Shops that build façades, conveyors and machine frames from aluminium profile now carry each long bar from saw bench to drill press to tapping stand. They need a gantry machining centre that drills, slots and taps a full bar in one loading. We build about 40 a year, each to one customer's order, so the holding must adapt to other profiles without new parts. It is a middle-priced machine.

We are a welding and machining shop. Steel tube reaches us in 6 m bars, and we can't carry patterns or moulds for castings.

The machine runs two shifts indoors, among chips and coolant mist, inside the customer's safety fence. It connects to a separate control cabinet, 380 V three-phase and air at 0.6 MPa. Customers own ISO 30 tools. Emergency stops follow IEC 60204-1, and work must stay held if electricity fails.

| Need | Target or limit |
|---|---|
| Working area | 1,300 x 6,000 mm |
| Profiles held without resetting | 100 to 260 mm wide, 75 to 150 mm high |
| Work on the bed | 400 kg |
| Loading height | 550 to 750 mm |
| Traverse, along and across | 60 m/min |
| Milling speed | 24,000 rpm |
| Tools changed unattended | at least 10, up to 3 kg each |
| Switching between the usual mill, drill and tap | 2 s at most |
| Give at the cutter under 500 N sideways | 0.1 mm at most |
| Hole position | within 0.2 mm per metre |
| Space, all axes moving | 8.5 x 3.0 m, 2.4 m high |
| Mass without cabinet | 3,500 kg at most |

# The design

**Six metres of work in eight and a half metres of floor**

A 6 m bar decides the layout. If the bed carried the bar under a fixed gantry, it would sweep at least 12 m, and I have 8.5 m. So the work lies still and the gantry travels over a bed 7,000 long and 1,500 wide. Y runs along the bed, X across it and Z up.

I estimate 560 kg for the moving gantry with its head and magazine, of which carriage and slide are 175 kg. The left feet stand inboard of their rail, so the worst one, with the head parked on its side, sees about 280 kg of bed, 415 kg of gantry and 120 kg of work. That makes 8 kN, the design load of the legs.

Castings are ruled out, so the bed is a welded ladder of S235 tube. The side beams are 160 x 280 x 10. Between two leg frames, 1,687.5 apart, one sags 4,000 x 1,687.5³ / (48 x 210,000 x 87.6 million) = 0.02 mm under the gantry. Each beam is longer than a 6 m bar, so two halves are butt-welded at the middle leg frame. A stringer of 120 x 220 x 8 carries the inner ends of the clamps. The right legs stand under their beam. The left legs stand inboard, with knee braces out to the beam.

Welding bends a frame more than the guides allow. The bed is therefore straightened and aged, and then all its rail and rack seats are planed in one set-up. Each seat has a shoulder, so the rails take their straightness from the cut and not from a fitter.

**Driving a wide gantry**

A ball screw along the bed loses on whirling. With a 36 mm core over 7 m it whirls near 15.1 x 10⁷ x 36 / 7,000² = 111 rpm, and 1 m/s on a 40 mm lead needs 1,500. I use module 2 helical racks. The Y racks have their teeth down, so chips don't settle in them.

One drive on one side would be cheaper. But stopping 560 kg at 7.7 m/s² with the mass 0.8 m off the drive gives 3.4 kN m of yaw, or 10.8 kN on blocks 320 apart. So each side gets its own 1.5 kW servo, 10:1 reducer and 30-tooth pinion. One pinion turn is 200 mm, so 3,000 rpm gives exactly 60 m/min. Thrust per side is 4.8 x 10 x 0.95 / 0.0318 = 1,430 N, and three times that at peak.

Steel flags trip a switch 65 before the buffers at each end of X and Y. Stopping in that length takes 1² / (2 x 0.065) = 7.7 m/s², or 4.3 kN for the gantry, against 8.6 kN at peak. The rest covers the rotors and the reaction time. The carriage needs 1.3 kN and its single drive peaks at 4.3 kN. The reducers must accept 137 N m at that peak, which is a condition of purchase. With the head at the magazine, a size 25 guide block on that side carries about 4 kN at rest. Braking at peak thrust, 15.3 m/s², adds 410 x 15.3 x 600 / 320 = 11.8 kN. That makes 16 kN, against a static catalogue rating above 36 kN.

Each drive sits on a plate with 1.5 of play round its screws, and two jack screws press the pinion into mesh.

The beam is 200 x 280 x 8 on columns 1,760 apart. It is 2,610 long and reaches further out on the right, where the magazine hangs. At 2,470 it would leave cutter, drill and tap only 1,165 in common across the bed, 135 too little. A 500 N push along the bed bends it 500 x 1,760³ / (48 x 210,000 x 50 million) = 0.005 mm.

**Three tools side by side, and a disc for the rest**

One spindle with a magazine would do every job. But from the middle of the work it is 1.5 m to the beam's end, at least 1.6 s each way before anything is exchanged. That misses 2 s. So the slide carries three bought units: the ISO 30 milling spindle, a drilling motor and a tapping motor. The last two hang on air-driven lifts of 150. The slowest switch, tap to drill, is 0.5 s up, 0.3 s across 190 and 0.5 s down: 1.3 s.

The other tools hang in a twelve-pocket disc at the beam's right end. On the bed's end it would cost up to 6 s of gantry travel. The pockets lie on a radius of 200 and the disc is 300 across, which leaves 10 to the 80 mm spindle nose. Sprung acetal forks grip the holders. A 3 kg tool pulls at most 3 x 8,580 / 560 = 46 N when the gantry brakes; I estimate 65 N to pull it out wet, still to be tested. The hub's key has 0.07 of play, which is about 0.8 each way at a pocket, and the forks' flared mouths take that up.

Z is short and must hold its weight, so here a 25 x 10 ball screw is right. Its servo gives 4.8 x 2π / 0.01 x 0.9 = 2.7 kN against 0.95 kN of slide. Its 8 N m brake holds a load that needs 1.5 N m.

**Holding the bar**

Hand screws would make the operator walk the bed at every loading. Four air clamps push the bar against fences instead, each with 0.6 x π/4 x (50² − 20²) = 990 N. A detented hand valve works them, so they need no electricity to stay shut. But a power cut can stop the compressor too, and the grip would go with the air. So a check valve at the regulator's outlet traps the air in hand valve and clamps. The hand valve lets it out when the clamps are opened, and empties the lines for repairs when it is worked to and fro. If a clamp hose bursts the grip still goes, so a pressure switch behind the valve stops the spindles. They take time to run down, so each cylinder also needs a pilot-operated check valve at its port, which isn't in the model yet.

The open gap is 300 and the stroke 225. Clamp bases slide along tracks on the bed, and fences and brackets slide along the bases, so another customer's profile needs hex keys and no new parts. Both sections are sawn from aluminium extrusion.

**Making it at forty a year**

Tube and flat bar are sawn and most steel plate is cut by laser; jigs repay themselves at this number, press tools don't. Faces that carry guides are machined after welding. The head's main plates are 6061. Carriage, shelf and slide plates are routed from precision plate, so their broad faces need no milling; spindle, lift and motor plates are milled all over. Spindle and slide plate are reamed together for their dowels, as are motor and carriage plate. Edge covers, drive covers and trays are folded sheet. Fences are welded plate; rests, pads, forks and pinion guards are cut from acetal, so they need no moulds.

Guides, racks, reducers, motors, spindles, cylinders, valves and chains are bought. A drag chain along the left legs feeds the gantry, a second behind the beam feeds the carriage, and a third loops over to the slide. For two-shift work a timed pump oils the X, Y and Z blocks and the ball nut. Racks and lift blocks stay on hand greasing.

Assembly starts with the levelled bed, its rails and racks. Clamps follow, then columns and beam, which are dowelled only once the gantry runs free. Then come carriage, Z drive, slide with spindles, magazine and chains. Each rack drive comes off as one unit. With slide and lift down, a drill or tap motor can be unscrewed from behind, two screws through holes in the slide plate and two below it.

**What it meets and where it is weak**

- Working area, 1,300 x 6,000: met. The cutter covers 1,695 x 6,393 between flags and magazine zone, of which 1,410 x 6,353 lies over the bed. Cutter and drill stand 390 apart, so all three tools share 1,695 − 390 = 1,305 across the bed, and 6,328 along it. The clamps hold work well inside that.
- Profiles, 100 to 260 wide and 75 to 150 high: met in size, 80 to 295 wide and over 65 high as set, though a bar 75 high is gripped only by the pad's lowest 20. The cutter on its long holder clears the rests by 247, so 150 high passes.
- Work of 400 kg: met. All of it in the middle of one clamp base gives 3,924 x 600 / (4 x 15,400) = 38 MPa, and 6063-T6 yields near 170. At 8 kN a leg, a foot plate without its gussets sees 8,000 x 68 / (170 x 20² / 6) = 48 MPa of 225.
- Loading height, 550 to 750: met, 635.
- Traverse and milling speed: met, 3,000 / 10 x 0.2 = 60 m/min and a spindle for 24,000 rpm.
- Tools: twelve pockets for at least 10, met; the grip on 3 kg is to be tested.
- Switching: 1.3 s worked out, to be tested.
- Give at the cutter: to be tested. I estimate 0.05 for the slide and spindle plates alone; guides and columns add to it, by how much is to be worked out.
- Hole position: to be tested. First the 0.15 of play drawn in each rack mesh, the reducers' play, rack pitch and heat must be added up.
- Space, 8.5 x 3.0 x 2.4 m: met, about 7.7 x 2.9 m and 2.15 m high at the ends of travel, without the conduits to the cabinet.
- Mass: met on an estimate of 3,000 kg of 3,500.
- Emergency stops: three buttons on the machine in two channels, category 1; to be tested. The relay cuts power after 0.5 s, so that delay must be set to the spindles' stopping time.
- Work held without electricity: met while the air supply lasts. If the compressor stops too, the bar hangs on the air behind the check valve; how long that grips is to be tested.
- Two shifts among chips and mist: not shown. Covers shield the Y rails, but the X, Z and lift rails lie open; they need bellows unless their seals prove enough.
- Cost: not costed; parts and hours must be priced to show a middle-priced machine.

Three units side by side have a price at the clamps. The fences stand 125 above the rests and the parked tapper hangs only 88 above the cutter's tip. With the tapper over a fence, the cutter stops 37 above the rests. With the cutter over a bracket, the lowered drill stops 61 above them unless the cutter is first put away. Milling down to the rests beside a fence is missed until a longer lift parks the tapper 37 higher.

Nothing presses the bar down; friction at pad and fence must resist an upward pull. A bar that climbs can be thrown, so the wet grip has to be measured against the pull of cutter and drill; if it falls short, the clamps need larger cylinders, and thin profiles must be checked for dents. Between stations the bar spans 1,890 unsupported, so slender profiles need the clamps moved toward the cut. For 6 m stock the fourth clamp slides 350 forward. The last 60 of the way to the magazine lies past a flag and is run at creep speed, which slows a magazine change.

**A bar that can come loose**

The model that follows has clamp cylinders of 50 and nothing that presses the bar down. Its wet grip is unmeasured, and so is the time that the trapped air holds. The check valves at the cylinders' ports are still missing. All three hold up its release, because a loose bar can hurt someone.

design.py (build123d, millimetres) builds the pieces and their assembly, and ends with product, the parts list, where each made piece names the folder of its shop programs. Its other words: bodies: what moves as one, the first standing still; joins: how the copies of a body hold; joints: a tree, each at 0 in the pose drawn; stops: copies that meet at the end of a range; couples: gears, screws, belts and cables; cables: drawn only; order: each copy with the way it comes from, and how far; show: about six seconds of the product at work; carries: the load of its use; yearly: how many are made in a year; spec: the ratings, loads, sizes and flows of such a product; drives: what moves each axis; tools: tool points with their payload; tolerances: datums, sizes and fits that matter, by piece. Part 1 of 5:

FILE: design.py
"""Gantry machining centre 1360 for aluminium profiles: it drills, slots and taps."""
from collections import defaultdict
from contextlib import contextmanager
from math import acos, atan, cos, degrees, pi, radians, sin, sqrt, tan

from build123d import *


UP, DOWN, RIGHT, LEFT, BACK, FRONT = (0, 0, 1), (0, 0, -1), (1, 0, 0), (-1, 0, 0), (0, 1, 0), (0, -1, 0)

# ---- Bed. Tube sections are (width, height, wall)
BED_W, BED_L, BED_TOP, END_T = 1500, 7000, 560, 6
SIDE, CROSS, STRINGER = (160, 280, 10), (160, 220, 8), (120, 220, 8)
NARROW, LOW, LEG = (60, 120, 6), (250, 100, 6), (140, 250, 8)
TIE, KNEE, STRUT, ARM = (60, 60, 5), (220, 40, 6), (60, 40, 5), (40, 40, 5)
BED_IN, SIDE_X, STRINGER_X = BED_W / 2 - SIDE[0], (BED_W - SIDE[0]) / 2, -50
BAYS = {"Left": (-BED_IN, STRINGER_X - STRINGER[0] / 2), "Right": (STRINGER_X + STRINGER[0] / 2, BED_IN)}
UNDER, SIDE_L, STRINGER_L = BED_TOP - CROSS[1], BED_L / 2 - END_T, BED_L / 2 - END_T - CROSS[0]
STATION_PITCH = 2050
STATIONS = [END_T + CROSS[0] / 2 + k * STATION_PITCH for k in range(4)]
REGULATOR_X, REGULATOR_Y, NARROW_Y, SHELF_Y = 390, 505, (1350, 3200, 5260), (1255, 3105)
SPARE_HOLES = (75, 130)  # in the regulator's rung
LEG_PITCH = (BED_L - LEG[1]) / 4
LEG_Y, LEFT_LEG_X = [LEG[1] / 2 + k * LEG_PITCH for k in range(5)], -410
LEG_GAP = (LEFT_LEG_X + LEG[0] / 2, SIDE_X - LEG[0] / 2)
LEG_OUT = LEFT_LEG_X - LEG[0] / 2
FOOT_Z, FOOT_T, FOOT_RIM, TOE, TOE_W, LEVEL_X, RIB_T = 15, 20, 20, 100, 170, 138, 10
FOOT_TOP, TIE_Z, ARM_Z, ARM_L = FOOT_Z + FOOT_T, 192, 60, 510
KNEE_ANGLE, KNEE_Z, STRUT_ANGLE, STRUT_Z, STRUT_Y = 30, 240, 17, 190, 80
KNEE_SPAN, STRUT_SPAN = BED_IN + LEG_OUT, LEG_GAP[1] - BAYS["Right"][0]
LEVELLING_PAD = (29, 12, 21, 3)  # radius, height, socket and its depth
# Bed, beam and columns are straightened to 2 and aged by vibration after welding. Then a planer mill cuts all seats of each
#   in one set-up, with a shoulder for every rail and rack; each seat's program is its stretch of that cut
SEAT_T, SEAT_SHOULDER, SEAT_STOCK, SEAT_W, RACK_SEAT_W, FACING = 11.5, 3.5, 16, 40, 30, 1
Y_RAIL_Z, Y_PINION_Z, Y_HOME_Z = 500, 390, 345
Y_RAILS, Y_SEATS = {"Y rail": 3900, "Short Y rail": 3060}, 4  # the joints of the left rail, the right rail and the seats are staggered
Y_GUIDE_L = sum(Y_RAILS.values())
Y_SEAT_L = Y_GUIDE_L / Y_SEATS
# A steel flag at each end of X and Y trips a switch this far before the buffer; from 1 m/s the drives stop the gantry in 53, the carriage in 41
FLAG, OVERRUN = (75, 20, 18), 65
COVER_T, COVER_OUT, COVER_IN, COVER_SCREW_X = 1.5, 780, {1: 660, -1: 705}, 720
COVER_RUNS = {1: (1620, 2690, 2690), -1: (3500, 3500)}
COVER_SLOT = 8  # under the screw heads, along the bed: 1.5 of play each way
STOP_T, STOP_H, STOP_OUT, STOP_LEG, STOP_HOLES, BUFFER_X, BUFFER_H = 12, 55, 80, 120, (70, 100), 58, 15  # met at creep speed; 169 MPa at peak thrust

# ---- Clamps
TRACK_X, TRACK, TRACK_L, TRACK_HOLES = (-650, STRINGER_X), (100, 20), BED_L / 4, [(30, -660), (-30, -220), (30, 220), (-30, 660)]
TRACK_Y = [(k + 0.5) * TRACK_L for k in range(4)]
SLOT_MOUTH, SLOT_LIP, SLOT_W, SLOT_DEPTH, SKIN = 10, 4, 18, 14, 4
BASE, BASE_L, BASE_X, BASE_SLOT, BASE_HOLE = (160, 30), 700, -345, 45, 18
BASE_TOP = BED_TOP + TRACK[1] + BASE[1]
FENCE_X, BRACKET_X, CLAMP_H, CLAMP_AXIS, SOLE_T, UPRIGHT_T = -570, -175, 150, 110, 12, 15
FENCE_SOLE, BRACKET_SOLE, SOLE_HOLE, REST_T, REST_HOLE = 70, 115, 48, 25, 65
REST_L = (BRACKET_X - FENCE_X) / 2
SLEEVE_D, SLEEVE_FLANGE, SLEEVE_FLANGE_T = 16, 20, 2  # steel sleeves carry the screws' load through the rests to the base
PAD_D, PAD_L, PAD_EDGE, PAD_HOLE, PAD_NUT = 60, 58, 3, 40, 8
SUPPORT, SUPPORT_X, SUPPORT_HOLES, SUPPORT_HOLE_Y = (620, 140, 8), 330, (85, 525), -55
FRONT_BUTTON = (135, -45)  # the operator's emergency stop, beside the hand valve
VALVE_X, VALVE_Z, VALVE_HOLE, TEE_X, TEE_HOLE, REGULATOR_HOLES = 200, 513, 22, 150, 22, (-42, 66)
FIRST_TEE = (110, 470)  # behind the front member
# As set, the pads grip profiles 80 to 295 wide and over 65 high. For narrower ones the inner half of each rest comes off, and the bracket
#   slides up along its slots until the pad can meet the fence. For lower ones the cylinder goes into the bracket's lower seat, ports up:
#   the pad then runs 7 above the rest. The fourth clamp takes stock of 6.3 m; for 6 m it slides 350 forward on its tracks.
# Through-rod tie-rod cylinders of the SC pattern: bore, rod, cap, screw square, stroke, rod end (thread, pitch, length), rod out
CYLINDERS = {"Clamp": (50, 20, 62, 48, 225, (16, 1.5, 32), 44), "Lift": (40, 16, 50, 37, 150, (12, 1.25, 28), 112)}
CAP_L, PISTON_L, CAP_BOSS = 30, 33, {"Clamp": 38, "Lift": 32}

# ---- Guides, racks and drives
# Profile rails: width, height, hole, counterbore, its depth; blocks: width, length, assembled height, holes along, across, thread
RAILS = {25: (23, 22, 7, 11, 9), 20: (20, 17.5, 6, 9.5, 8.5)}
BLOCKS = {25: (70, 84, 36, 45, 57, 8), 20: (44, 77.5, 30, 36, 32, 5)}
RAIL_PITCH, NIPPLE_L, NIPPLE_DOWN = 60, 7, 6
GUIDE_H = SEAT_T + BLOCKS[25][2]
MODULE, TEETH, HELIX, PRESSURE, LEAD, PINION_W, BACKLASH = 2, 30, 19.53, 20, 200, 26, 0.15
TOOTH_PITCH, PINION_R = LEAD / TEETH, LEAD / (2 * pi)
RACK_W, RACK_TEETH, RACK_HOLE_Y, RACK_HOLE_PITCH, RACK_SEAT_Y = 24, 333, -14, 125, -19
RACK_L, Y_RACKS = RACK_TEETH * TOOTH_PITCH, 3
DRIVE_PLATE, DRIVE_HOLES, NOTCH_W, NOTCH_EDGE = (170, 110, 10), (70, 35), 96, 60
JACK_BAR, JACK_HOLE, JACK_X = (220, 35, 12), 95, 30
RATIO, MAGAZINE_RATIO, REDUCER_D, REDUCER_L, REDUCER_PILOT, REDUCER_PCD = 10, 20, 90, 115, 68, 80
GUARD, GUARD_CORNER, GUARD_HOLES, GUARD_SUNK = (112, (-26, 46), 30), 25, (47, 10), 12
SERVOS = {110: (95, 130, 19, 8), 90: (80, 100, 16, 6)}  # flange: pilot, bolt circle, shaft, screw
SOCKET = (15, 8)  # bore and depth of a motor's round socket
SERVO_L, BRAKE_SERVO_L, MAGAZINE_SERVO_L, SERVO_FLANGE_T = 180, 220, 170, 12

# ---- Gantry
# The beam's middle lies right of the bed's, so that all three tools reach 1,305 of the bed short of the magazine
BEAM, BEAM_L, BEAM_X, BEAM_Y, BEAM_Z, COLUMN, COLUMN_X = (200, 280, 8), 2610, 70, 3900, 1100, (160, 200, 8), 880
BEAM_FACE, BEAM_TOP, BEAM_UNDER = BEAM_Y - BEAM[0] / 2, BEAM_Z + BEAM[1] / 2, BEAM_Z - BEAM[1] / 2
PLATE_T, CHEEK_L, CHEEK_TOP, Y_BLOCK, Y_HOME, CHEEK_RIB = 20, 420, 545, 160, 125, 100
CHEEK_X, COLUMN_FOOT, COLUMN_RIB = BED_W / 2 + GUIDE_H, (180, 430), (105, 280, 58)
FACED_T, CAP_T = PLATE_T - FACING, 15 - FACING  # cheeks, beam pads and column caps are faced after welding
COLUMN_Z = (CHEEK_TOP + PLATE_T, BEAM_UNDER - FACED_T - CAP_T)
FLANGE, FLANGE_HOLES, CABLE_WAY = (270, 220), (112, 65), 50
HOOD_OUT, HOOD_Z = 1135, (313, 543)
BUTTON_HOLE, BUTTON_WAY, BUTTON_L = 22.5, 40, 45  # IEC 60947 22 mm button
COLUMN_BUTTON_Z, BUTTON_PLATE, BUTTON_SCREW = 720, (60, 90, 3), 35  # on each column's outer face
IO_BOX = (-175, 10, 35)  # along the cheek, below the pinion, half the screw pitch
CHEEK_OIL_Y, OIL_WAY = Y_PINION_Z - Y_RAIL_Z, (60, -76)  # the distributor, and the holes for its tubes
X_RAIL_DZ, X_RAIL_L, X_RAIL_X, X_RACK_X, X_PINION_Y = 110, 2480, 10, 110, 3930
X_RANGE, X_STOP, X_STOP_Y = (-670, 1210), (30, 70, 70), 3860

# ---- Head: x from the ball screw, heights from the middle of the beam
HEAD_X, CARRIAGE_X, CARRIAGE_Z, CARRIAGE_T, X_BLOCKS = -235, (-270, 210), (-150, 560), 25, (-220, 160)
CARRIAGE_BACK = BEAM_FACE - GUIDE_H
CARRIAGE_FACE = CARRIAGE_BACK - CARRIAGE_T
SHELF_Z, SHELF_X, X_DRIVE, SHELF_SCREWS = BEAM[1] / 2 + GUIDE_H, (-270, 280), 165, (-240, -120, -45, 45, 120, 190)
WEB, WEB_X, WEB_HOLES, X_HOME = 150, (-205, 5), (40, 110), (-240, 75)
Z_RAILS, Z_RAIL_L, Z_RAIL_Z, Z_BLOCKS, Z_RANGE = (-165, 160), 660, 190, (200, 450), (-280, 20)
RISER_T, SLIDE_X, SLIDE_Z, SLIDE_NOTCH = 30, (-295, 260), (-85, 500), (125, 15)
SLIDE_BACK = CARRIAGE_FACE - BLOCKS[25][2] - RISER_T
SLIDE_FACE = SLIDE_BACK - PLATE_T
SCREW_H, SCREW_LEAD, HOUSING, HOUSING_HOLE, HOUSING_BORE = 34, 10, (88, 60), 35, 40
SCREW_Y = CARRIAGE_FACE - SCREW_H
FIXED_Z, FIXED_H, FLOAT_Z, FLOAT_H, NUT_Z, NUT_H, NUT_HOLES = 445, 35, -15, 35, 343, 50, (30, 15)
CAP_HOLES, BUMPER_H, MOTOR_PLATE, MOTOR_PLATE_HOLES = (21, 18), 20, (155, 125), 66
NUT_SCREWS = [(25.5 * cos(radians(a)), 25.5 * sin(radians(a))) for a in (0, 45, 135, 180, 225, 315)]  # DIN 69051 flange
SPINDLE_X, SPINDLE_OUT, SPINDLE_NOSE, SPINDLE_HOLES = 180, 60, -78, (40, (125, 235))
# The spindle's plate lies over the right Z rail; with the slide plate it gives 0.1 at the cutter under 1 kN.
#   The two are reamed as a pair and get their dowels on the bench; the spindle is trammed in the play of the slide plate's screws
SPINDLE_PLATE, SPINDLE_PLATE_HOLES = (160, (20, 370), 25), (68, (40, 140, 250, 350))
PAIR_PINS = ((-SPINDLE_PLATE_HOLES[0], 90), (SPINDLE_PLATE_HOLES[0], 300))
SPINDLE_Y = SLIDE_FACE - SPINDLE_PLATE[2] - SPINDLE_OUT
# Dowels locate the bearing housings, the motor plate and the three motors; the first rail of each pair lies against two more
PIN_L, PIN_HOLE, PIN_PROUD, HOUSING_PINS, MOTOR_PLATE_PIN, UNIT_PINS = 20, 15, 4, (21, 10), 30, (20, 135)
# Each motor's upper pin is a diamond pin: a p6 shank, a collar that the motor's foot traps in its seat, and a head relieved to a rhombus with lands 2 wide
P6_FIT, DIAMOND_PLAY, DIAMOND, COLLAR, COLLAR_SEAT = 0.02, 0.05, (6.5, 4), (13, 2), (14, 2.2)
LIFT_X, LIFT_RAIL, LIFT_RAIL_L, LIFT_RAIL_Z, LIFT_BLOCKS = {"Drill": -210, "Tapper": -20}, 50, 420, 130, (115, 235)
LIFT_PLATE, UNIT_OUT, UNIT_HOLES = (150, 280), 60, (16, (30, 125))
LIFT_BACK = SLIDE_FACE - BLOCKS[20][2]
BAR_X, BAR, BAR_Z, BAR_SCREWS = (-260, 30), (65, 20), 380, (-247, -115, 17)
MANIFOLD_X, MANIFOLD_Z, MANIFOLD_HOLES, MIST_X, MIST_Z = -115, 420, (15, 65), -295, 10
NOZZLE, OIL_BLOCK, BOTTLE = (90, -25, 12), (-30, 40, 35), (-100, 90, 55)  # place and half the screw pitch
SLIDE_OIL, SLIDE_IO, FILTER_X = (80, 325), (45, 452), -200  # the slide's oil distributor and sensor box, and the head's air filter
PUMP_Z, PUMP_PLATE, PUMP_HOLES = 200, (119, 335, 5), (60, 140)
BOX_X, BOX_Z, BOX, BOX_T, BOX_LEG = -118, 690, (105, 140, 79.6), 6, 185
BOX_R, BOX_WALL, GASKET_T, GASKET_GAP = 4, 3, 3, 2  # the pillars squeeze the foam by a third
BOARD, BOARD_Z, BOARD_HOLES, BOARD_UP = (90, 80, 1.6), 22, (40, 35), 10
# For each plug of the board: its middle, and the gland of its cable
BOX_LEADS = {"J1": ((-15, -10), (-36, -56)), "J2": ((21, -10), (12, -32)), "J3": ((-13, -24), (-12, -56)), "J4": ((11, -24), (12, -56)),
             "J5": ((35, -10), (36, -56)), "J6": ((28, -24), (36, -32)), "J7": ((-30, -24), (-12, -32)), "J8": ((-1, -24), (-36, -32))}
MAST, MAST_X, MAST_TOP, MAST_FOOT, MAST_HOLES, MAST_ARM = (80, 40, 6), 120, 735, (140, 70, 10), (56, 20), (40, 120, 6)

# ---- Magazine
MAGAZINE_X, MAGAZINE_Z, POCKETS, POCKET_R, EMPTY_POCKET = 1350, 1080, 12, 200, 3
BRACKET_T, BRACKET_FOOT, BRACKET_HOLES = 15, (85, 170), ((-50, -5), (-50, 50))
# Tools are changed at carriage +1205, slide -123; the disc's rim then stands 10 clear of the spindle's nose
NOSE_D, NOSE_GAP = 80, 10
DISC_D = 2 * (POCKET_R - NOSE_GAP) - NOSE_D
DISC_T, FORK_Z, FORK_T, FORK_HOLES, HUB_PCD, INDEX_R = 12, 884, 8, (DISC_D / 2 - 10, 12), 62, 110
BEARING_Z, CONE_Z, CONE_PCD = (965, 1035), 960, 106
# ISO 7388-1 size 30: taper 7:24, and a flange of 50 with a groove of 60 degrees, whose flanks would meet on GROOVE_APEX
GAUGE_D, TAPER_L, GROOVE_D, GROOVE_Z, GROOVE_APEX, GROOVE_SLOPE = 31.75, 48.4, 44.3, -11.1, 19.15, tan(radians(30))
FORK_R, FORK_MOUTH, FORK_FLARE, FORK_TIP, FORK_PLAY = GROOVE_D / 2 + 0.2, GROOVE_D / 2 - 2, 25, 19, 0.1
FORK_BEVEL = GROOVE_APEX + (FORK_T / 2 + FORK_PLAY) / GROOVE_SLOPE - FORK_R
FORK_SLOTS, FORK_SLOT = (-27, 12), (38, 7)  # middle and size of the two slots that free the fingers and set their grip
# On its long holder the cutter reaches the rests while slide plate and nozzle pass over the fences, and the parked drill and tap stay 86 above its tip.
#   Lowered, they stand 62 below it; at a clamp the controller keeps an idle tool above the fence, or parks the cutter first
HOLDER_L, LONG_HOLDER_L, CUTTER_OUT = 55, 100, 60
TOOL_L = LONG_HOLDER_L + CUTTER_OUT

# ---- Cable chains: width, height, link pitch, and the run from the fixed end as (length, turn)
TRAY_T, Y_TRAY_X, Y_TRAY_W, X_TRAY_W, X_TRAY_Z, TRAY_HOLE = 2, -910, 150, 115, 1000, (64, 8)
# The Y chain's loop rolls to 230 behind the last arm. Its upper run lands on an upper tray, and spans 1,840 at most
Y_TRAYS = {"anchor": LEG_PITCH, "plain": LEG_PITCH, "rear": LEG_PITCH + 350}
GLIDE_ARM_Z, SHOE, SHOE_BEVEL, SHOE_HOLE, SHOE_SUNK = 158, (140, 50, 8), (5, 30), 30, 4  # the bevel: its height and angle
X_TRAYS = {"cable": (-1000, 39), "chain": (40, 1370)}
X_TRAY_HOLES = {kind: [start + 80, (start + end) // 2, end - 80] for kind, (start, end) in X_TRAYS.items()}
X_TRAY_SCREWS = X_TRAY_HOLES["cable"] + X_TRAY_HOLES["chain"]
CHAIN_R, Z_CHAIN_R, CHAIN_SLOPE, TAB, TAB_T, TAB_HOLE = 85, 90, 40, 40, 5, 25
Y_CHAIN_AT, X_CHAIN_AT, CONNECTOR_Y = 3500, 170, 3200
BED_EARTH_Y, GANTRY_EARTH = 3300, (165, -10)  # earth screws, on spots left bare
CHAINS = {"Y": (116, 45, 66, [(2280, 0), (pi * CHAIN_R, 180), (1500, 0)]),
          "X": (90, 55, 66, [(585, 0), (radians(180 - CHAIN_SLOPE) * CHAIN_R, 180 - CHAIN_SLOPE), (910, 0), (66, CHAIN_SLOPE), (132, 0)]),
          "Z": (80, 40, 50, [(190, 0), (pi * Z_CHAIN_R, 180), (425, 0)])}
MAST_Y = SLIDE_FACE + 2 * Z_CHAIN_R + MAST[1] / 2
X_CHAIN_Y, RISER_Y = BEAM_Y + BEAM[0] / 2 + 63, BEAM_Y + COLUMN_FOOT[1] / 2
Y_TRAY_Z = ARM_Z + ARM[1] / 2
RISER_WALL, RISER_WINDOW = 4, (55, 20, 62, 8)  # half width, foot, head, corner
RISER_Z = (Y_TRAY_Z + TRAY_T + 2 * CHAIN_R - RISER_WALL, X_TRAY_Z + 45)

# ---- Folded sheets: thickness, inside radius, outside sizes of the base (x0, x1, y0, y1), flanges {side: (height, from, to)}
HOOD_HALF, HOOD_H = CHEEK_L / 2 + COVER_T, HOOD_Z[1] - HOOD_Z[0]
HOOD_SHEET = (COVER_T, 1.5, (-HOOD_HALF, HOOD_HALF, 0, HOOD_H), {
    "+y": (HOOD_OUT - COLUMN_X - COLUMN_FOOT[0] / 2 + 5, 4 - HOOD_HALF, HOOD_HALF - 4),
    "-x": (HOOD_OUT - CHEEK_X, 0, HOOD_H - 4), "+x": (HOOD_OUT - CHEEK_X, 0, HOOD_H - 4)})
STOP_SHEET = (STOP_T, 26, (0, STOP_LEG, -STOP_H / 2, STOP_H / 2), {"-x": (STOP_OUT, -STOP_H / 2, STOP_H / 2)})
Y_TRAY_SHEETS = {kind: (TRAY_T, 2, (-Y_TRAY_W / 2, Y_TRAY_W / 2, 0, length), {"-x": (35, 0, length), "+x": (35, 0, length)}) for kind, length in Y_TRAYS.items()}
X_TRAY_SHEETS = {kind: (TRAY_T, 2, (-X_TRAY_W, 0, *run), {"+x": (90, *run), "-x": (50, *run)}) for kind, run in X_TRAYS.items()}
RISER_H = RISER_Z[1] - RISER_Z[0]
RISER_SHEET = (RISER_WALL, 4, (-75, 75, 0, RISER_H), {"-x": (70, 110, RISER_H), "+x": (70, 110, RISER_H), "-y": (175, -67, 67)})

# ---- Threads: pitch, clearance hole, socket head, its key, hexagon across flats
PITCH = {3: 0.5, 4: 0.7, 5: 0.8, 6: 1, 8: 1.25, 10: 1.5, 12: 1.75, 20: 2.5}
CLEAR = {3: 3.4, 4: 4.5, 5: 5.5, 6: 6.6, 8: 9, 10: 11, 12: 13.5}
HEAD = {3: (5.5, 2.5), 4: (7, 3), 5: (8.5, 4), 6: (10, 5), 8: (13, 6), 10: (16, 8)}
FLATS = {6: 10, 8: 13, 12: 18, 16: 24, 20: 30}
SWITCH_THREAD, DOWEL_D = {12: 1}, 10
M5_FIT = 0.006  # what an m5 journal stands over its bearing's bore, on the radius
STANDING, HANGING = (Align.CENTER, Align.CENTER, Align.MIN), (Align.CENTER, Align.CENTER, Align.MAX)


# ======== Sketches and features that many pieces share
def pm(size, middle=0):
    return (middle - size, middle + size)


def grid(xs, ys, zs):
    """All points of a pattern; each coordinate is one size or several."""
    xs, ys, zs = (v if hasattr(v, "__iter__") else (v,) for v in (xs, ys, zs))
    return [(x, y, z) for x in xs for y in ys for z in zs]


def ring(circle, z, count=4, start=45):
    return [(circle / 2 * cos(radians(start + 360 * k / count)), circle / 2 * sin(radians(start + 360 * k / count)), z) for k in range(count)]


def spot(point, normal=UP, x=None):
    """A place whose z axis is the normal."""
    return Plane(point, x_dir=x or (BACK if abs(normal[0]) > 0.5 else RIGHT), z_dir=normal).location


def holes(points, normal, d, depth, counterbore=None, lead_in=0):
    """Holes into the face that looks along the normal."""
    with Locations(*[spot(p, normal) for p in points]):
        Cylinder(d / 2, depth, align=HANGING, mode=Mode.SUBTRACT)
        if counterbore:
            Cylinder(counterbore[0] / 2, counterbore[1], align=HANGING, mode=Mode.SUBTRACT)
        if lead_in:
            Cone(d / 2, d / 2 + lead_in, lead_in, align=HANGING, mode=Mode.SUBTRACT)


def bosses(points, normal, d, height):
    with Locations(*[spot(p, normal) for p in points]):
        Cylinder(d / 2, height, align=STANDING)


def block(xs, ys, zs, mode=Mode.ADD):
    with Locations((xs[0], ys[0], zs[0])):
        Box(xs[1] - xs[0], ys[1] - ys[0], zs[1] - zs[0], align=Align.MIN, mode=mode)


def outline(points, radius=0, plane=Plane.XY):
    with BuildSketch(plane) as sketch:
        Polygon(*points, align=None)
        if radius:
            fillet(sketch.vertices(), radius)
    return sketch.sketch


def oblong(xs, ys, radius=0, z=0):
    return outline([(xs[0], ys[0]), (xs[1], ys[0]), (xs[1], ys[1]), (xs[0], ys[1])], radius, Plane.XY.offset(z))


def octagon(width, depth, corner, z):
    with BuildSketch(Plane.XY.offset(z)) as sketch:
        Rectangle(width, depth)
        chamfer(sketch.vertices(), corner)
    return sketch.sketch


def hexagon(flats, z):
    with BuildSketch(Plane.XY.offset(z)) as sketch:
        RegularPolygon(flats / 2, 6, major_radius=False)
    return sketch.sketch


def turned(profile, mode=Mode.ADD):
    """Revolves (radius, z) points about z."""
    revolve(outline(profile, plane=Plane.XZ), Axis.Z, mode=mode)


ACROSS = {"X": Plane.YZ, "Y": Plane.XZ, "Z": Plane.XY}


def tube(section, axis, length, vent=True):
    """A cold-formed hollow section about the origin, with a vent for welding in its underside or back."""
    width, height, wall = section
    with BuildSketch(ACROSS[axis]) as sketch:
        RectangleRounded(width, height, 1.5 * wall)
        RectangleRounded(width - 2 * wall, height - 2 * wall, 0.5 * wall, mode=Mode.SUBTRACT)
    extrude(sketch.sketch, length / 2, both=True)
    if vent:
        holes(*(([(0, height / 2, 0)], BACK) if axis == "Z" else ([(0, 0, -height / 2)], DOWN)), 6.5, wall)


def plain_tube(section, axis, length):
    with BuildPart() as part:
        tube(section, axis, length)
    return part.part


def brace(section, span, angle):
    """A tube whose mitred ends stand upright, span apart, when it is set at the angle."""
    half, lean = span / 2 / cos(radians(angle)), section[1] * tan(radians(angle))
    with BuildPart() as part:
        tube(section, "X", 2 * (half + lean))
        extrude(outline([(-half + lean, -section[1]), (half + lean, -section[1]), (half - lean, section[1]), (-half - lean, section[1])], plane=Plane.XZ),
                section[0], both=True, mode=Mode.INTERSECT)
    return part.part


def gusset(width, height, thickness=RIB_T, snipe=8):
    """A triangular rib; its heel is sniped to clear the weld."""
    with BuildPart() as part:
        extrude(outline([(snipe, 0), (width, 0), (width, 8), (8, height), (0, height), (0, snipe)]), thickness)
    return part.part


def folded(sheet):
    """A base on z = 0 with flanges bent up through 90 degrees."""
    t, r, (x0, x1, y0, y1), flanges = sheet
    back = {side: (r + t) * (side in flanges) for side in ("-x", "+x", "-y", "+y")}
    block((x0 + back["-x"], x1 - back["+x"]), (y0 + back["-y"], y1 - back["+y"]), (0, t))
    for side, (height, start, end) in flanges.items():
        middle = (start + end) / 2
        edge, out = {"-x": ((x0, middle, 0), LEFT), "+x": ((x1, middle, 0), RIGHT), "-y": ((middle, y0, 0), FRONT), "+y": ((middle, y1, 0), BACK)}[side]
        with BuildSketch(Plane(edge, x_dir=out, z_dir=Vector(out).cross(Vector(UP)))) as section:
            with Locations((-r - t, r + t)):
                Circle(r + t)
                Circle(r, mode=Mode.SUBTRACT)
                Rectangle(2 * (r + t), 2 * (r + t), align=(Align.MIN, Align.MAX), mode=Mode.INTERSECT)
            with Locations((-t, r + t)):
                Rectangle(t, height - r - t, align=Align.MIN)
        extrude(section.sketch, (end - start) / 2, both=True)


def rail_holes(length, middle=0):
    count = int((length - 30) // RAIL_PITCH)
    return [middle + (k - count / 2) * RAIL_PITCH for k in range(count + 1)]


def rail_pins(size, x, length, middle, z):
    """Two dowels that touch an upright rail's right side."""
    return grid(x + (RAILS[size][0] + DOWEL_D) / 2, pm(length / 2 - RAIL_PITCH / 2, middle), z)


def rack_holes(lengths):
    count = int(RACK_L // RACK_HOLE_PITCH)
    return [(k - lengths // 2) * RACK_L + (j - count / 2) * RACK_HOLE_PITCH for k in range(lengths) for j in range(count + 1)]


def cover_holes(length):
    count = round(length / 800)
    return [60 + round(k * (length - 120) / count) for k in range(count + 1)]


def cover_starts(side):
    return [(sum(COVER_RUNS[side][:k]), length) for k, length in enumerate(COVER_RUNS[side])]


def track_holes(x, z):
    return [(x + dx, middle + dy, z) for middle in TRACK_Y for dx, dy in TRACK_HOLES]


def span(bay):
    return BAYS[bay][1] - BAYS[bay][0]


def middle_of(bay):
    return sum(BAYS[bay]) / 2


# ======== Bed
def side_beam(side, rear):
    """Half a side beam: tube comes in 6 m lengths, so the halves are butt-welded over the middle leg."""
    top, outer, middle = SIDE[1] / 2, side * SIDE[0] / 2, pm(SIDE_L / 2, BED_L / 2)[rear]
    on_half = lambda points: [(x, y - middle, z) for x, y, z in points if abs(y - middle) < SIDE_L / 2]
    with BuildPart() as part:
        tube(SIDE, "Y", SIDE_L)
        holes(on_half(grid(side * (COVER_SCREW_X - SIDE_X), [start + y for start, length in cover_starts(side) for y in cover_holes(length)], top)), UP, 5, SIDE[2])
        holes(on_half(grid(outer, [y for hole in STOP_HOLES for y in (hole, BED_L - hole)], Y_PINION_Z - BED_TOP + top)), (side, 0, 0), 8, SIDE[2])
        if side < 0:
            holes(on_half(track_holes(TRACK_X[0] + SIDE_X, top)), UP, 6, SIDE[2])
        if side < 0 and not rear:
            holes(on_half([(0, BED_EARTH_Y, -top)]), DOWN, 6, SIDE[2])
    return part.part


def make_left_front_beam():
    return side_beam(-1, False)


def make_left_rear_beam():
    return side_beam(-1, True)


def make_right_front_beam():
    return side_beam(1, False)


def make_right_rear_beam():
    return side_beam(1, True)


def make_stringer():
    with BuildPart() as part:
        tube(STRINGER, "Y", STRINGER_L)
        holes([(x, y - (BED_L - STRINGER_L) / 2, z) for x, y, z in track_holes(0, STRINGER[1] / 2) if y < BED_L / 2], UP, 6, STRINGER[2])
    return part.part


def make_front_member():
    with BuildPart() as part:
        tube(CROSS, "X", 2 * BED_IN)
        holes(grid(SUPPORT_HOLES, SUPPORT_HOLE_Y, CROSS[1] / 2), UP, 8, CROSS[2])
        holes([(*FRONT_BUTTON, CROSS[1] / 2)], UP, BUTTON_WAY, CROSS[2])
        holes([(FRONT_BUTTON[0], 0, -CROSS[1] / 2)], DOWN, CABLE_WAY, CROSS[2])
        holes(grid(pm(TEE_HOLE, FIRST_TEE[0]), CROSS[0] / 2, FIRST_TEE[1] - UNDER - CROSS[1] / 2), BACK, 4, CROSS[2])
    return part.part


def make_rear_member():
    return plain_tube(CROSS, "X", 2 * BED_IN)


def make_left_rung():
    return plain_tube(CROSS, "X", span("Left"))


def make_right_rung():
    with BuildPart() as part:
        tube(CROSS, "X", span("Right"))
        holes(grid([x - middle_of("Right") for x in SUPPORT_HOLES], SUPPORT_HOLE_Y, CROSS[1] / 2), UP, 8, CROSS[2])
    return part.part


def make_regulator_rung():
    with BuildPart() as part:
        tube(CROSS, "X", span("Right"))
        holes(grid([REGULATOR_X + x - middle_of("Right") for x in REGULATOR_HOLES], 0, CROSS[1] / 2), UP, 6, CROSS[2])
        holes(grid([x - middle_of("Right") for x in SPARE_HOLES], 0, CROSS[1] / 2), UP, CLEAR[6], CROSS[2])
    return part.part


def make_left_narrow_rung():
    return plain_tube(NARROW, "X", span("Left"))


def make_right_narrow_rung():
    return plain_tube(NARROW, "X", span("Right"))


def make_left_low_member():
    return plain_tube(LOW, "X", span("Left"))


def make_right_low_member():
    with BuildPart() as part:
        tube(LOW, "X", span("Right"))
        holes(grid(pm(TEE_HOLE, TEE_X - middle_of("Right")), 0, LOW[1] / 2), UP, 4, LOW[2])
    return part.part


def make_end_plate():
    ear, web = -SIDE[1], -CROSS[1]
    with BuildPart() as part:
        extrude(outline([(-BED_W / 2, ear), (-BED_IN, ear), (-BED_IN, web), (BED_IN, web), (BED_IN, ear), (BED_W / 2, ear), (BED_W / 2, 0), (-BED_W / 2, 0)], 1.5 * SIDE[2]), END_T)
        holes(grid(VALVE_X, pm(VALVE_HOLE, VALVE_Z - BED_TOP), END_T), UP, 4, END_T)
    return part.part


def make_left_leg():
    return plain_tube(LEG, "Z", UNDER - FOOT_TOP)


def make_right_leg():
    return plain_tube(LEG, "Z", BED_TOP - SIDE[1] - FOOT_TOP)


def make_leg_tie():
    return plain_tube(TIE, "X", LEG_GAP[1] - LEG_GAP[0])


def make_knee_brace():
    return brace(KNEE, KNEE_SPAN, KNEE_ANGLE)


def make_long_brace():
    return brace(STRUT, STRUT_SPAN, STRUT_ANGLE)


def make_foot_plate():
    x, y, toe = LEG[0] / 2 + FOOT_RIM, LEG[1] / 2 + FOOT_RIM, LEG[0] / 2 + TOE
    with BuildPart() as part:
        extrude(outline([(-x, -y), (x, -y), (x, -TOE_W / 2), (toe, -TOE_W / 2), (toe, TOE_W / 2), (x, TOE_W / 2), (x, y), (-x, y)], 8), FOOT_T)
        holes([(LEVEL_X, 0, FOOT_T)], UP, 20, FOOT_T)
    return part.part


def make_foot_gusset():
    return gusset(TOE - 5, 85)


def make_levelling_pad():
    radius, height, socket, depth = LEVELLING_PAD
    with BuildPart() as part:
        Cylinder(radius, height, align=STANDING)
        chamfer(part.edges().group_by(Axis.Z)[-1], 3)
        holes([(0, 0, height)], UP, socket, depth)
    return part.part


def seat(length, width, shoulder_y, hole_xs, hole_y=0):
    """The shoulder sets a rail straight and bears its load, or backs a rack against the pinion."""
    with BuildPart() as part:
        Box(length, width, SEAT_T, align=STANDING)
        block(pm(length / 2), (-width / 2, shoulder_y), (SEAT_T, SEAT_T + SEAT_SHOULDER))
        holes(grid(hole_xs, hole_y, SEAT_T), UP, 6, SEAT_T)
    return part.part


def make_y_rail_seat():
    return seat(Y_SEAT_L, SEAT_W, -RAILS[25][0] / 2, rail_holes(Y_SEAT_L))


def make_rack_seat():
    return seat(RACK_L, RACK_SEAT_W, MODULE - RACK_W - RACK_SEAT_Y, rack_holes(1), RACK_HOLE_Y - RACK_SEAT_Y)


def make_home_flag():
    with BuildPart() as part:
        Box(*FLAG, align=STANDING)
    return part.part


def cover_sheet(side, length):
    edges = sorted((side * (COVER_IN[side] - COVER_SCREW_X), side * (COVER_OUT - COVER_SCREW_X)))
    return (COVER_T, 1.5, (*edges, 0.5 - length, -0.5), {"+x" if side > 0 else "-x": (20, 0.5 - length, -0.5)})


def edge_cover(side, length):
    with BuildPart() as part:
        folded(cover_sheet(side, length))
        with BuildSketch():
            with Locations(*grid(0, [-y for y in cover_holes(length)], 0)):
                SlotOverall(COVER_SLOT, CLEAR[5], rotation=90)
        extrude(amount=COVER_T, mode=Mode.SUBTRACT)
    return part.part


def make_short_edge_cover():
    return edge_cover(1, COVER_RUNS[1][0])


def make_right_edge_cover():
    return edge_cover(1, COVER_RUNS[1][1])


def make_left_edge_cover():
    return edge_cover(-1, COVER_RUNS[-1][0])


def make_y_end_stop():
    with BuildPart() as part:
        folded(STOP_SHEET)
        fillet(part.edges().filter_by(Axis.X).group_by(Axis.Z)[-1], 10)
        holes(grid(STOP_HOLES, 0, STOP_T), UP, CLEAR[8], STOP_T)
        holes([(0, 0, BUFFER_X)], LEFT, 6, STOP_T)
    return part.part


def make_tray_arm():
    with BuildPart() as part:
        tube(ARM, "X", ARM_L, vent=False)
        for half in (TRAY_HOLE[0], SHOE_HOLE):
            holes(grid(pm(half, Y_TRAY_X - LEG_OUT + ARM_L / 2), pm(TRAY_HOLE[1]), ARM[1] / 2), UP, 5, ARM[2])
    return part.part


def y_tray_holes(half=TRAY_HOLE[0], z=TRAY_T):
    return grid(pm(half), (TRAY_HOLE[1], LEG_PITCH - TRAY_HOLE[1]), z)


def y_tray(kind):
    start = LEG_Y[1] + (LEG[1] - ARM[0]) / 2
    with BuildPart() as part:
        folded(Y_TRAY_SHEETS[kind])
        holes(y_tray_holes(), UP, CLEAR[5], TRAY_T)
        if kind == "plain":
            holes(y_tray_holes(SHOE_HOLE), UP, CLEAR[5], TRAY_T)
        if kind == "anchor":
            holes(grid(0, pm(115, CONNECTOR_Y - start), TRAY_T), UP, CLEAR[6], TRAY_T)
            holes(grid(pm(TAB_HOLE), Y_CHAIN_AT - TAB / 2 - start, TRAY_T), UP, CLEAR[6], TRAY_T)
    return part.part


def make_anchor_tray():
    return y_tray("anchor")


def make_y_tray():
    return y_tray("plain")


def make_rear_tray():
    return y_tray("rear")


def make_glide_shoe():
    """Ramps the chain over an end of the upper tray."""
    (width, length, height), (rise, angle) = SHOE, SHOE_BEVEL
    half = [(length / 2, 0), (length / 2, height - rise), (length / 2 - rise / tan(radians(angle)), height)]
    with BuildPart() as part:
        extrude(outline(half + [(-y, z) for y, z in half[::-1]], plane=Plane.YZ), width / 2, both=True)
        holes(grid(pm(SHOE_HOLE), 0, height), UP, CLEAR[5], height, counterbore=(13, SHOE_SUNK))
    return part.part


# ======== Clamps
def t_slots(xs, top):
    with Locations(*[(x, top) for x in xs]):
        Rectangle(SLOT_MOUTH, SLOT_LIP, align=(Align.CENTER, Align.MAX), mode=Mode.SUBTRACT)
    with Locations(*[(x, top - SLOT_LIP) for x in xs]):
        Rectangle(SLOT_W, SLOT_DEPTH - SLOT_LIP, align=(Align.CENTER, Align.MAX), mode=Mode.SUBTRACT)


def voids(x, y, width, height):
    with Locations((-x, y), (x, y)):
        RectangleRounded(width, height, 1.5, mode=Mode.SUBTRACT)


def make_clamp_track():
    with BuildPart() as part:
        with BuildSketch(Plane.XZ):
            RectangleRounded(*TRACK, 1.5, align=(Align.CENTER, Align.MIN))
            t_slots([0], TRACK[1])
            voids(30, TRACK[1] / 2, 32, TRACK[1] - 2 * SKIN)
        extrude(amount=TRACK_L / 2, both=True)
        holes([(x, y, TRACK[1]) for x, y in TRACK_HOLES], UP, CLEAR[6], TRACK[1], counterbore=(11, SKIN))
    return part.part


def make_clamp_base():
    with BuildPart() as part:
        with BuildSketch(Plane.YZ):
            RectangleRounded(*BASE, 1.5, align=(Align.CENTER, Align.MIN))
            t_slots(pm(BASE_SLOT), BASE[1])
            voids(17, BASE[1] / 2, 30, BASE[1] - 2 * SKIN)
            voids(BASE_SLOT, 8, SLOT_W, 8)
            voids(64, BASE[1] / 2, 12, BASE[1] - 2 * SKIN)
            voids(BASE[0] / 2, BASE[1] / 2, 12, 8)
        extrude(amount=BASE_L / 2, both=True)
        holes(grid([x - BASE_X for x in TRACK_X], pm(BASE_HOLE), BASE[1]), UP, CLEAR[8], BASE[1], counterbore=(14, SKIN))
    return part.part


def sole(length):
    with BuildPart() as part:
        extrude(oblong((0, length), pm(BASE[0] / 2), 2), SOLE_T)
        holes(grid(SOLE_HOLE, pm(BASE_SLOT), SOLE_T), UP, CLEAR[8], SOLE_T)
    return part.part


def make_fence_sole():
    return sole(FENCE_SOLE)


def make_bracket_sole():
    return sole(BRACKET_SOLE)


def make_fence_plate():
    with BuildPart() as part:
        extrude(oblong(pm(BASE[0] / 2), (SOLE_T, CLAMP_H), 2), UPRIGHT_T)
    return part.part


def make_bracket_plate():
    square = CYLINDERS["Clamp"][3]
    with BuildPart() as part:
        extrude(oblong(pm(BASE[0] / 2), (SOLE_T, CLAMP_H), 2), UPRIGHT_T)
        holes(grid(0, (CLAMP_AXIS, CLAMP_AXIS - square), UPRIGHT_T), UP, CAP_BOSS["Clamp"] + 1, UPRIGHT_T)  # SC50 nose
        holes(grid(pm(square / 2), [CLAMP_AXIS + (0.5 - k) * square for k in range(3)], UPRIGHT_T), UP, CLEAR[6], UPRIGHT_T)
    return part.part


def make_fence_gusset():
    return gusset(FENCE_SOLE - UPRIGHT_T - 5, 110)


def make_work_stop():
    """The end of a profile is pushed against it, at the first fence."""
    with BuildPart() as part:
        extrude(outline([(-65, 0), (75, 0), (75, 8), (-5, 120), (-UPRIGHT_T, 120), (-65, 20)]), RIB_T)
    return part.part


def make_bracket_gusset():
    return gusset(80, 130)


def make_work_rest():
    with BuildPart() as part:  # two halves to a clamp
        extrude(oblong(pm(REST_L / 2 - 0.25), pm(BASE[0] / 2), 3), REST_T)
        holes([(-REST_HOLE, -BASE_SLOT, REST_T), (REST_HOLE, BASE_SLOT, REST_T)], UP, SLEEVE_D, REST_T,
              counterbore=(SLEEVE_FLANGE + 1, REST_T - SOLE_T + SLEEVE_FLANGE_T))
    return part.part


def make_clamp_pad():
    with BuildPart() as part:
        Cylinder(PAD_D / 2, PAD_L, align=STANDING)
        chamfer(part.edges().filter_by(GeomType.CIRCLE), PAD_EDGE)
        holes([(0, 0, PAD_L)], UP, CYLINDERS["Clamp"][5][0], PAD_HOLE)
    return part.part


def support_plate(button):
    with BuildPart() as part:
        extrude(oblong(pm(SUPPORT[0] / 2), pm(SUPPORT[1] / 2), 2), SUPPORT[2])
        holes(grid([x - SUPPORT_X for x in SUPPORT_HOLES], SUPPORT_HOLE_Y, SUPPORT[2]), UP, CLEAR[8], SUPPORT[2])
        if button:
            holes([(FRONT_BUTTON[0] - SUPPORT_X, FRONT_BUTTON[1], SUPPORT[2])], UP, BUTTON_HOLE, SUPPORT[2])
    return part.part


def make_support_plate():
    return support_plate(False)


def make_front_support_plate():
    return support_plate(True)


# ======== Gantry. A drive's own frame: x along the travel, y away from the rack, z toward the motor
def drive_opening(x=0):
    """The notch that the reducer slides into, four oversize holes for its plate, and the holes of the jack bar."""
    with BuildSketch() as sketch:
        with Locations((x, NOTCH_EDGE / 2)):
            SlotCenterToCenter(NOTCH_EDGE, NOTCH_W, rotation=90)
        with Locations(*grid(pm(DRIVE_HOLES[0], x), pm(DRIVE_HOLES[1]), 0)):
            Circle(CLEAR[10] / 2)  # 1.5 of play each way, to set the mesh
    extrude(sketch.sketch, PLATE_T, mode=Mode.SUBTRACT)
    holes(grid(pm(JACK_HOLE, x), NOTCH_EDGE, PLATE_T / 2), BACK, 8, 22)


def cheek_block_holes():
    return [p for x in pm(Y_BLOCK) for p in grid(pm(BLOCKS[25][3] / 2, x), pm(BLOCKS[25][4] / 2, Y_PINION_Z - Y_RAIL_Z), FACED_T)]


HOOD_SCREWS = (-55, 45)


def make_gantry_cheek():
    with BuildPart() as part:
        extrude(oblong(pm(CHEEK_L / 2), (Y_PINION_Z - CHEEK_TOP, NOTCH_EDGE), 2), FACED_T)
        drive_opening()
        holes(cheek_block_holes() + grid(pm(OIL_WAY[0]), OIL_WAY[1], FACED_T), UP, CLEAR[8], FACED_T)
        holes(grid(pm(Y_HOME), Y_PINION_Z - Y_HOME_Z, FACED_T), UP, 12, FACED_T)  # home switch in front, limit switch behind
        holes([(*GANTRY_EARTH, FACED_T)], UP, 6, FACED_T)
        holes(grid(IO_BOX[0], pm(IO_BOX[2], IO_BOX[1]), FACED_T), UP, 4, 12)
        holes(grid(pm(OIL_BLOCK[2]), CHEEK_OIL_Y, FACED_T), UP, 5, FACED_T)
        for way in (LEFT, RIGHT):
            holes(grid(way[0] * CHEEK_L / 2, HOOD_SCREWS, PLATE_T / 2), way, 5, 14)
    return part.part


def make_cheek_gusset():
    return gusset(140, 90)


def make_column_foot():
    with BuildPart() as part:
        extrude(oblong(pm(COLUMN_FOOT[0] / 2), pm(COLUMN_FOOT[1] / 2), 3), PLATE_T)
        holes([(0, 0, PLATE_T)], UP, 110, PLATE_T)  # cable way
        holes(grid(pm(40, -Y_TRAY_X - COLUMN_X), -COLUMN_FOOT[1] / 2, PLATE_T / 2), FRONT, 8, 20)
    return part.part


def make_column():
    button_z = COLUMN_BUTTON_Z - sum(COLUMN_Z) / 2
    with BuildPart() as part:
        tube(COLUMN, "Z", COLUMN_Z[1] - COLUMN_Z[0], vent=False)
        holes([(COLUMN[0] / 2, 0, button_z)], RIGHT, BUTTON_WAY, COLUMN[2])
        holes(grid(COLUMN[0] / 2, 0, pm(BUTTON_SCREW, button_z)), RIGHT, 5, COLUMN[2])
    return part.part


def make_column_rib():
    return gusset(*COLUMN_RIB[:2])


def make_button_plate():
    width, height, thickness = BUTTON_PLATE
    with BuildPart() as part:
        extrude(oblong(pm(width / 2), pm(height / 2), 6), thickness)
        holes([(0, 0, thickness)], UP, BUTTON_HOLE, thickness)
        holes(grid(0, pm(BUTTON_SCREW), thickness), UP, CLEAR[5], thickness)
    return part.part


def beam_flange(thickness, bolt_hole):
    with BuildPart() as part:
        extrude(oblong(pm(FLANGE[0] / 2), pm(FLANGE[1] / 2), 8), thickness)
        holes([(0, 0, thickness)], UP, CABLE_WAY + 20, thickness)
        holes(grid(pm(FLANGE_HOLES[0]), pm(FLANGE_HOLES[1]), thickness), UP, bolt_hole, thickness)
        holes(grid(pm(FLANGE_HOLES[0]), 0, thickness), UP, DOWEL_D, thickness)
    return part.part


def make_column_cap():
    return beam_flange(CAP_T, CLEAR[12])


def make_beam_pad():
    return beam_flange(FACED_T, 12)


X_STOPS = (HEAD_X + SHELF_X[0] + X_RANGE[0] - BUFFER_H - X_STOP[0] / 2, HEAD_X + SHELF_X[1] + X_RANGE[1] + BUFFER_H + X_STOP[0] / 2)


def make_gantry_beam():
    depth, height, wall = BEAM
    with BuildPart() as part:
        tube(BEAM, "X", BEAM_L, vent=False)
        holes(grid(pm(COLUMN_X, -BEAM_X), 0, -height / 2), DOWN, CABLE_WAY, wall)
        holes(grid([x - BEAM_X for x in X_STOPS], pm(22, X_STOP_Y - BEAM_Y), height / 2), UP, 8, wall)
        holes(grid([x - BEAM_X for x in X_TRAY_SCREWS], depth / 2, X_TRAY_Z + 75 - BEAM_Z), BACK, 6, wall)
        holes([(MAGAZINE_X - BEAM_X + x, -depth / 2, MAGAZINE_Z + z - BEAM_Z) for x, z, _ in grid(*BRACKET_HOLES, 0)], FRONT, 8, wall)
    return part.part


def beam_cap(cable_hole):
    with BuildPart() as part:
        extrude(oblong(pm(BEAM[0] / 2), pm(BEAM[1] / 2), 1.5 * BEAM[2]), END_T)
        if cable_hole:
            holes([(0, 0, END_T)], UP, 40, END_T)
    return part.part


def make_left_beam_cap():
    return beam_cap(False)


def make_right_beam_cap():
    return beam_cap(True)


def make_x_rail_seat():
    return seat(X_RAIL_L, RACK_SEAT_W, -RAILS[25][0] / 2, rail_holes(X_RAIL_L))


X_BUFFER_Z = GUIDE_H + PLATE_T / 2


def make_x_end_stop():
    with BuildPart() as part:
        Box(*X_STOP, align=STANDING)
        holes(grid(0, pm(22), X_STOP[2]), UP, CLEAR[8], X_STOP[2])
        holes([(X_STOP[0] / 2, 0, X_BUFFER_Z)], RIGHT, 6, 16)
    return part.part


def make_drive_plate():
    length, width, thickness = DRIVE_PLATE
    with BuildPart() as part:
        extrude(oblong(pm(length / 2), pm(width / 2), 6), thickness)
        holes([(0, 0, 0)], DOWN, REDUCER_PILOT, thickness)
        holes(grid(pm(GUARD_HOLES[0]), GUARD_HOLES[1], 0), DOWN, 5, thickness)
        holes(ring(REDUCER_PCD, 0), DOWN, CLEAR[6], thickness, counterbore=(10.5, 6))
        holes(grid(pm(DRIVE_HOLES[0]), pm(DRIVE_HOLES[1]), thickness), UP, 8, thickness)
    return part.part


def make_pinion_guard():
    """A horseshoe round the pinion: its gaps to the rack and to the frame are too narrow for a finger.
    Its cut corners stay clear of the home flags while the buffers give."""
    width, ys, height = GUARD
    side = [(width / 2, ys[0]), (width / 2, ys[1] - GUARD_CORNER), (width / 2 - GUARD_CORNER, ys[1])]
    with BuildPart() as part:
        with BuildSketch():
            add(outline([*side, *[(-x, y) for x, y in reversed(side)]], 4))
            with Locations((0, ys[0])):
                SlotCenterToCenter(-2 * ys[0], 74, rotation=90, mode=Mode.SUBTRACT)
        extrude(amount=height)
        holes(grid(pm(GUARD_HOLES[0]), GUARD_HOLES[1], height), UP, CLEAR[5], height, counterbore=(13, GUARD_SUNK))
    return part.part


def make_jack_bar():
    length, width, thickness = JACK_BAR
    with BuildPart() as part:
        block(pm(length / 2), (0, thickness), (PLATE_T - width, PLATE_T))
        holes(grid(pm(JACK_HOLE), thickness, PLATE_T / 2), BACK, CLEAR[8], thickness)
        holes(grid(pm(JACK_X), thickness, -DRIVE_PLATE[2] / 2), BACK, 8, thickness)
    return part.part


def make_drive_cover():
    with BuildPart() as part:
        folded(HOOD_SHEET)
        for way in (LEFT, RIGHT):
            holes(grid(way[0] * HOOD_HALF, [Y_PINION_Z - y - HOOD_Z[0] for y in HOOD_SCREWS], HOOD_OUT - CHEEK_X - PLATE_T / 2), way, CLEAR[5], COVER_T)
    return part.part


def x_tray(kind):
    folded(X_TRAY_SHEETS[kind])
    holes(grid(0, X_TRAY_HOLES[kind], 75), RIGHT, CLEAR[6], TRAY_T)


def make_x_cable_tray():
    with BuildPart() as part:
        x_tray("cable")
        holes(grid(-X_TRAY_W, pm(55, Y_TRAY_X), 30), LEFT, CLEAR[6], TRAY_T)
    return part.part


def make_x_chain_tray():
    with BuildPart() as part:
        x_tray("chain")
        holes(grid(pm(TAB_HOLE, BEAM_Y + BEAM[0] / 2 - X_CHAIN_Y), X_CHAIN_AT - TAB / 2, TRAY_T), UP, CLEAR[6], TRAY_T)
    return part.part


def riser_window(grown=0, z=0):
    half, foot, head, corner = RISER_WINDOW
    return oblong(pm(half + grown), (foot - grown, head + grown), corner + grown, z)

def make_cable_riser():
    t = RISER_WALL
    with BuildPart() as part:
        folded(RISER_SHEET)
        extrude(riser_window(), t, mode=Mode.SUBTRACT)
        holes(grid(pm(40), CHEEK_TOP + PLATE_T / 2 - RISER_Z[0], t), UP, CLEAR[8], t)
        holes(grid(pm(55), X_TRAY_Z + 30 - RISER_Z[0], t), UP, CLEAR[6], t)
        holes(grid(pm(TAB_HOLE), 0, CHAIN_END["Y"].position.Y - TAB / 2 - RISER_Y), FRONT, CLEAR[6], t)
    return part.part


# ======== Head. Upright plates: x across, y the height, z toward the front
def x_block_holes(z):
    return [p for x in X_BLOCKS for y in pm(X_RAIL_DZ) for p in grid(pm(BLOCKS[25][3] / 2, x), pm(BLOCKS[25][4] / 2, y), z)]


def upright_block_holes(size, xs, ys, z):
    return [p for x in xs for y in ys for p in grid(pm(BLOCKS[size][4] / 2, x), pm(BLOCKS[size][3] / 2, y), z)]


def shelf_and_web_holes(z):
    return grid(SHELF_SCREWS, SHELF_Z + PLATE_T / 2, z) + grid(WEB_X, [SHELF_Z + PLATE_T + h for h in WEB_HOLES], z)


SUNK = (15, 9)  # counterbore of an M8 socket head
Z_HOME = NUT_Z + NUT_H + 12
BOX_SCREWS = grid(pm(25, BOX_X), CARRIAGE_Z[1] - 35, 0)
FILTER_SCREWS = grid(pm(10, FILTER_X), BOX_SCREWS[0][1], 0)
PUMP_SCREWS = grid(CARRIAGE_X[1] - 12, [PUMP_Z + h for h in PUMP_HOLES], 0)
Z_RAIL_PINS = rail_pins(25, Z_RAILS[0], Z_RAIL_L, Z_RAIL_Z, CARRIAGE_T)
BEARING_PINS = grid(pm(HOUSING_PINS[0]), [z + HOUSING_PINS[1] for z in (FLOAT_Z, FIXED_Z)], CARRIAGE_T)


def make_carriage_plate():
    with BuildPart() as part:
        extrude(oblong(CARRIAGE_X, CARRIAGE_Z, 5), CARRIAGE_T)
        holes(x_block_holes(CARRIAGE_T) + shelf_and_web_holes(CARRIAGE_T), UP, CLEAR[8], CARRIAGE_T, counterbore=SUNK)
        holes(grid(Z_RAILS, rail_holes(Z_RAIL_L, Z_RAIL_Z), CARRIAGE_T), UP, 6, CARRIAGE_T)
        holes(grid(pm(HOUSING_HOLE), (*pm(9, FIXED_Z + FIXED_H / 2), *pm(9, FLOAT_Z + FLOAT_H / 2)), CARRIAGE_T), UP, 6, CARRIAGE_T)
        holes([(0, Z_HOME, CARRIAGE_T)], UP, 12, CARRIAGE_T)
        holes(grid(pm(OIL_BLOCK[2], OIL_BLOCK[0]), OIL_BLOCK[1], 0), DOWN, 5, CARRIAGE_T)
        holes(BOX_SCREWS + FILTER_SCREWS + PUMP_SCREWS, DOWN, 6, CARRIAGE_T)
        holes(grid(pm(MOTOR_PLATE_HOLES), CARRIAGE_Z[1], CARRIAGE_T / 2), BACK, 8, 24)
        holes(Z_RAIL_PINS + BEARING_PINS, UP, DOWEL_D, CARRIAGE_T)
        holes(grid(pm(MOTOR_PLATE_PIN), CARRIAGE_Z[1], CARRIAGE_T / 2), BACK, DOWEL_D, PIN_HOLE)
    return part.part


SHELF_FRONT = CARRIAGE_BACK - X_PINION_Y


def make_carriage_shelf():
    with BuildPart() as part:
        extrude(oblong(SHELF_X, (SHELF_FRONT, NOTCH_EDGE), 5), PLATE_T)
        drive_opening(X_DRIVE)
        holes(grid(SHELF_SCREWS, SHELF_FRONT, PLATE_T / 2), FRONT, 8, 22)
        holes(grid(WEB_X, [SHELF_FRONT + h for h in WEB_HOLES], 0), DOWN, CLEAR[8], PLATE_T, counterbore=SUNK)
        holes(grid(pm(MAST_HOLES[0], MAST_X), pm(MAST_HOLES[1], MAST_Y - X_PINION_Y), PLATE_T), UP, 8, PLATE_T)
        holes(grid(pm(BOTTLE[2], BOTTLE[0]), SHELF_FRONT + BOTTLE[1], PLATE_T), UP, 5, PLATE_T)
        holes([(X_HOME[0], SHELF_FRONT + X_HOME[1], PLATE_T)], UP, 12, PLATE_T)
    return part.part


def make_carriage_web():
    with BuildPart() as part:
        extrude(outline([(0, 0), (WEB, 0), (WEB, 25), (25, WEB), (0, WEB)], 2), PLATE_T)
        holes(grid(WEB_HOLES, 0, PLATE_T / 2), FRONT, 8, 22)
        holes(grid(0, WEB_HOLES, PLATE_T / 2), LEFT, 8, 22)
    return part.part


def housing_blank(height, screw_heights):
    front = SCREW_H - HOUSING[1]
    extrude(oblong(pm(HOUSING[0] / 2), (front, SCREW_H), 2), height)
    holes(grid(pm(HOUSING_HOLE), front, screw_heights), FRONT, CLEAR[6], HOUSING[1], counterbore=(11, 12))
    holes(grid(pm(HOUSING_PINS[0]), SCREW_H, HOUSING_PINS[1]), BACK, DOWEL_D, PIN_HOLE)  # the dowels take the peak thrust at 52 MPa


def make_fixed_bearing_housing():
    top = FIXED_H - 0.2  # the outer rings stand proud, so that the cap clamps them
    with BuildPart() as part:
        housing_blank(top, pm(9, FIXED_H / 2))
        holes([(0, 0, top)], UP, HOUSING_BORE, top + FIXED_Z - SCREW_SHOULDERS[1], lead_in=0.5)  # H7 seat of two 7203
        holes([(0, 0, top)], UP, 33, top)
        holes(grid(pm(CAP_HOLES[0]), pm(CAP_HOLES[1]), top), UP, 5, 16)
    return part.part


def make_floating_bearing_housing():
    with BuildPart() as part:
        housing_blank(FLOAT_H, pm(9, FLOAT_H / 2))
        holes([(0, 0, 0)], DOWN, HOUSING_BORE, 15, lead_in=0.5)  # H7 seat of a 6203, which floats in it
        holes([(0, 0, 0)], DOWN, 33, FLOAT_H)
    return part.part


def make_bearing_cap():
    with BuildPart() as part:
        extrude(oblong(pm(30), pm(26), 5), END_T)
        holes([(0, 0, END_T)], UP, 34, END_T)
        holes(grid(pm(CAP_HOLES[0]), pm(CAP_HOLES[1]), END_T), UP, CLEAR[5], END_T)
    return part.part


def make_nut_housing():
    """Of steel: its back is the target of the Z home switch, 2 away."""
    front = SLIDE_BACK - SCREW_Y
    with BuildPart() as part:
        extrude(oblong(pm(40), (front, 28), 2), NUT_H)
        holes([(0, 0, NUT_H)], UP, HOUSING_BORE, NUT_H, lead_in=0.5)
        holes([(x, y, NUT_H) for x, y in NUT_SCREWS], UP, 6, 19)
        holes(grid(pm(NUT_HOLES[0]), front, pm(NUT_HOLES[1], NUT_H / 2)), FRONT, 8, 21)
    return part.part


MOTOR_PLATE_PINS = [(x, SCREW_H + CARRIAGE_T / 2) for x in pm(MOTOR_PLATE_PIN)]
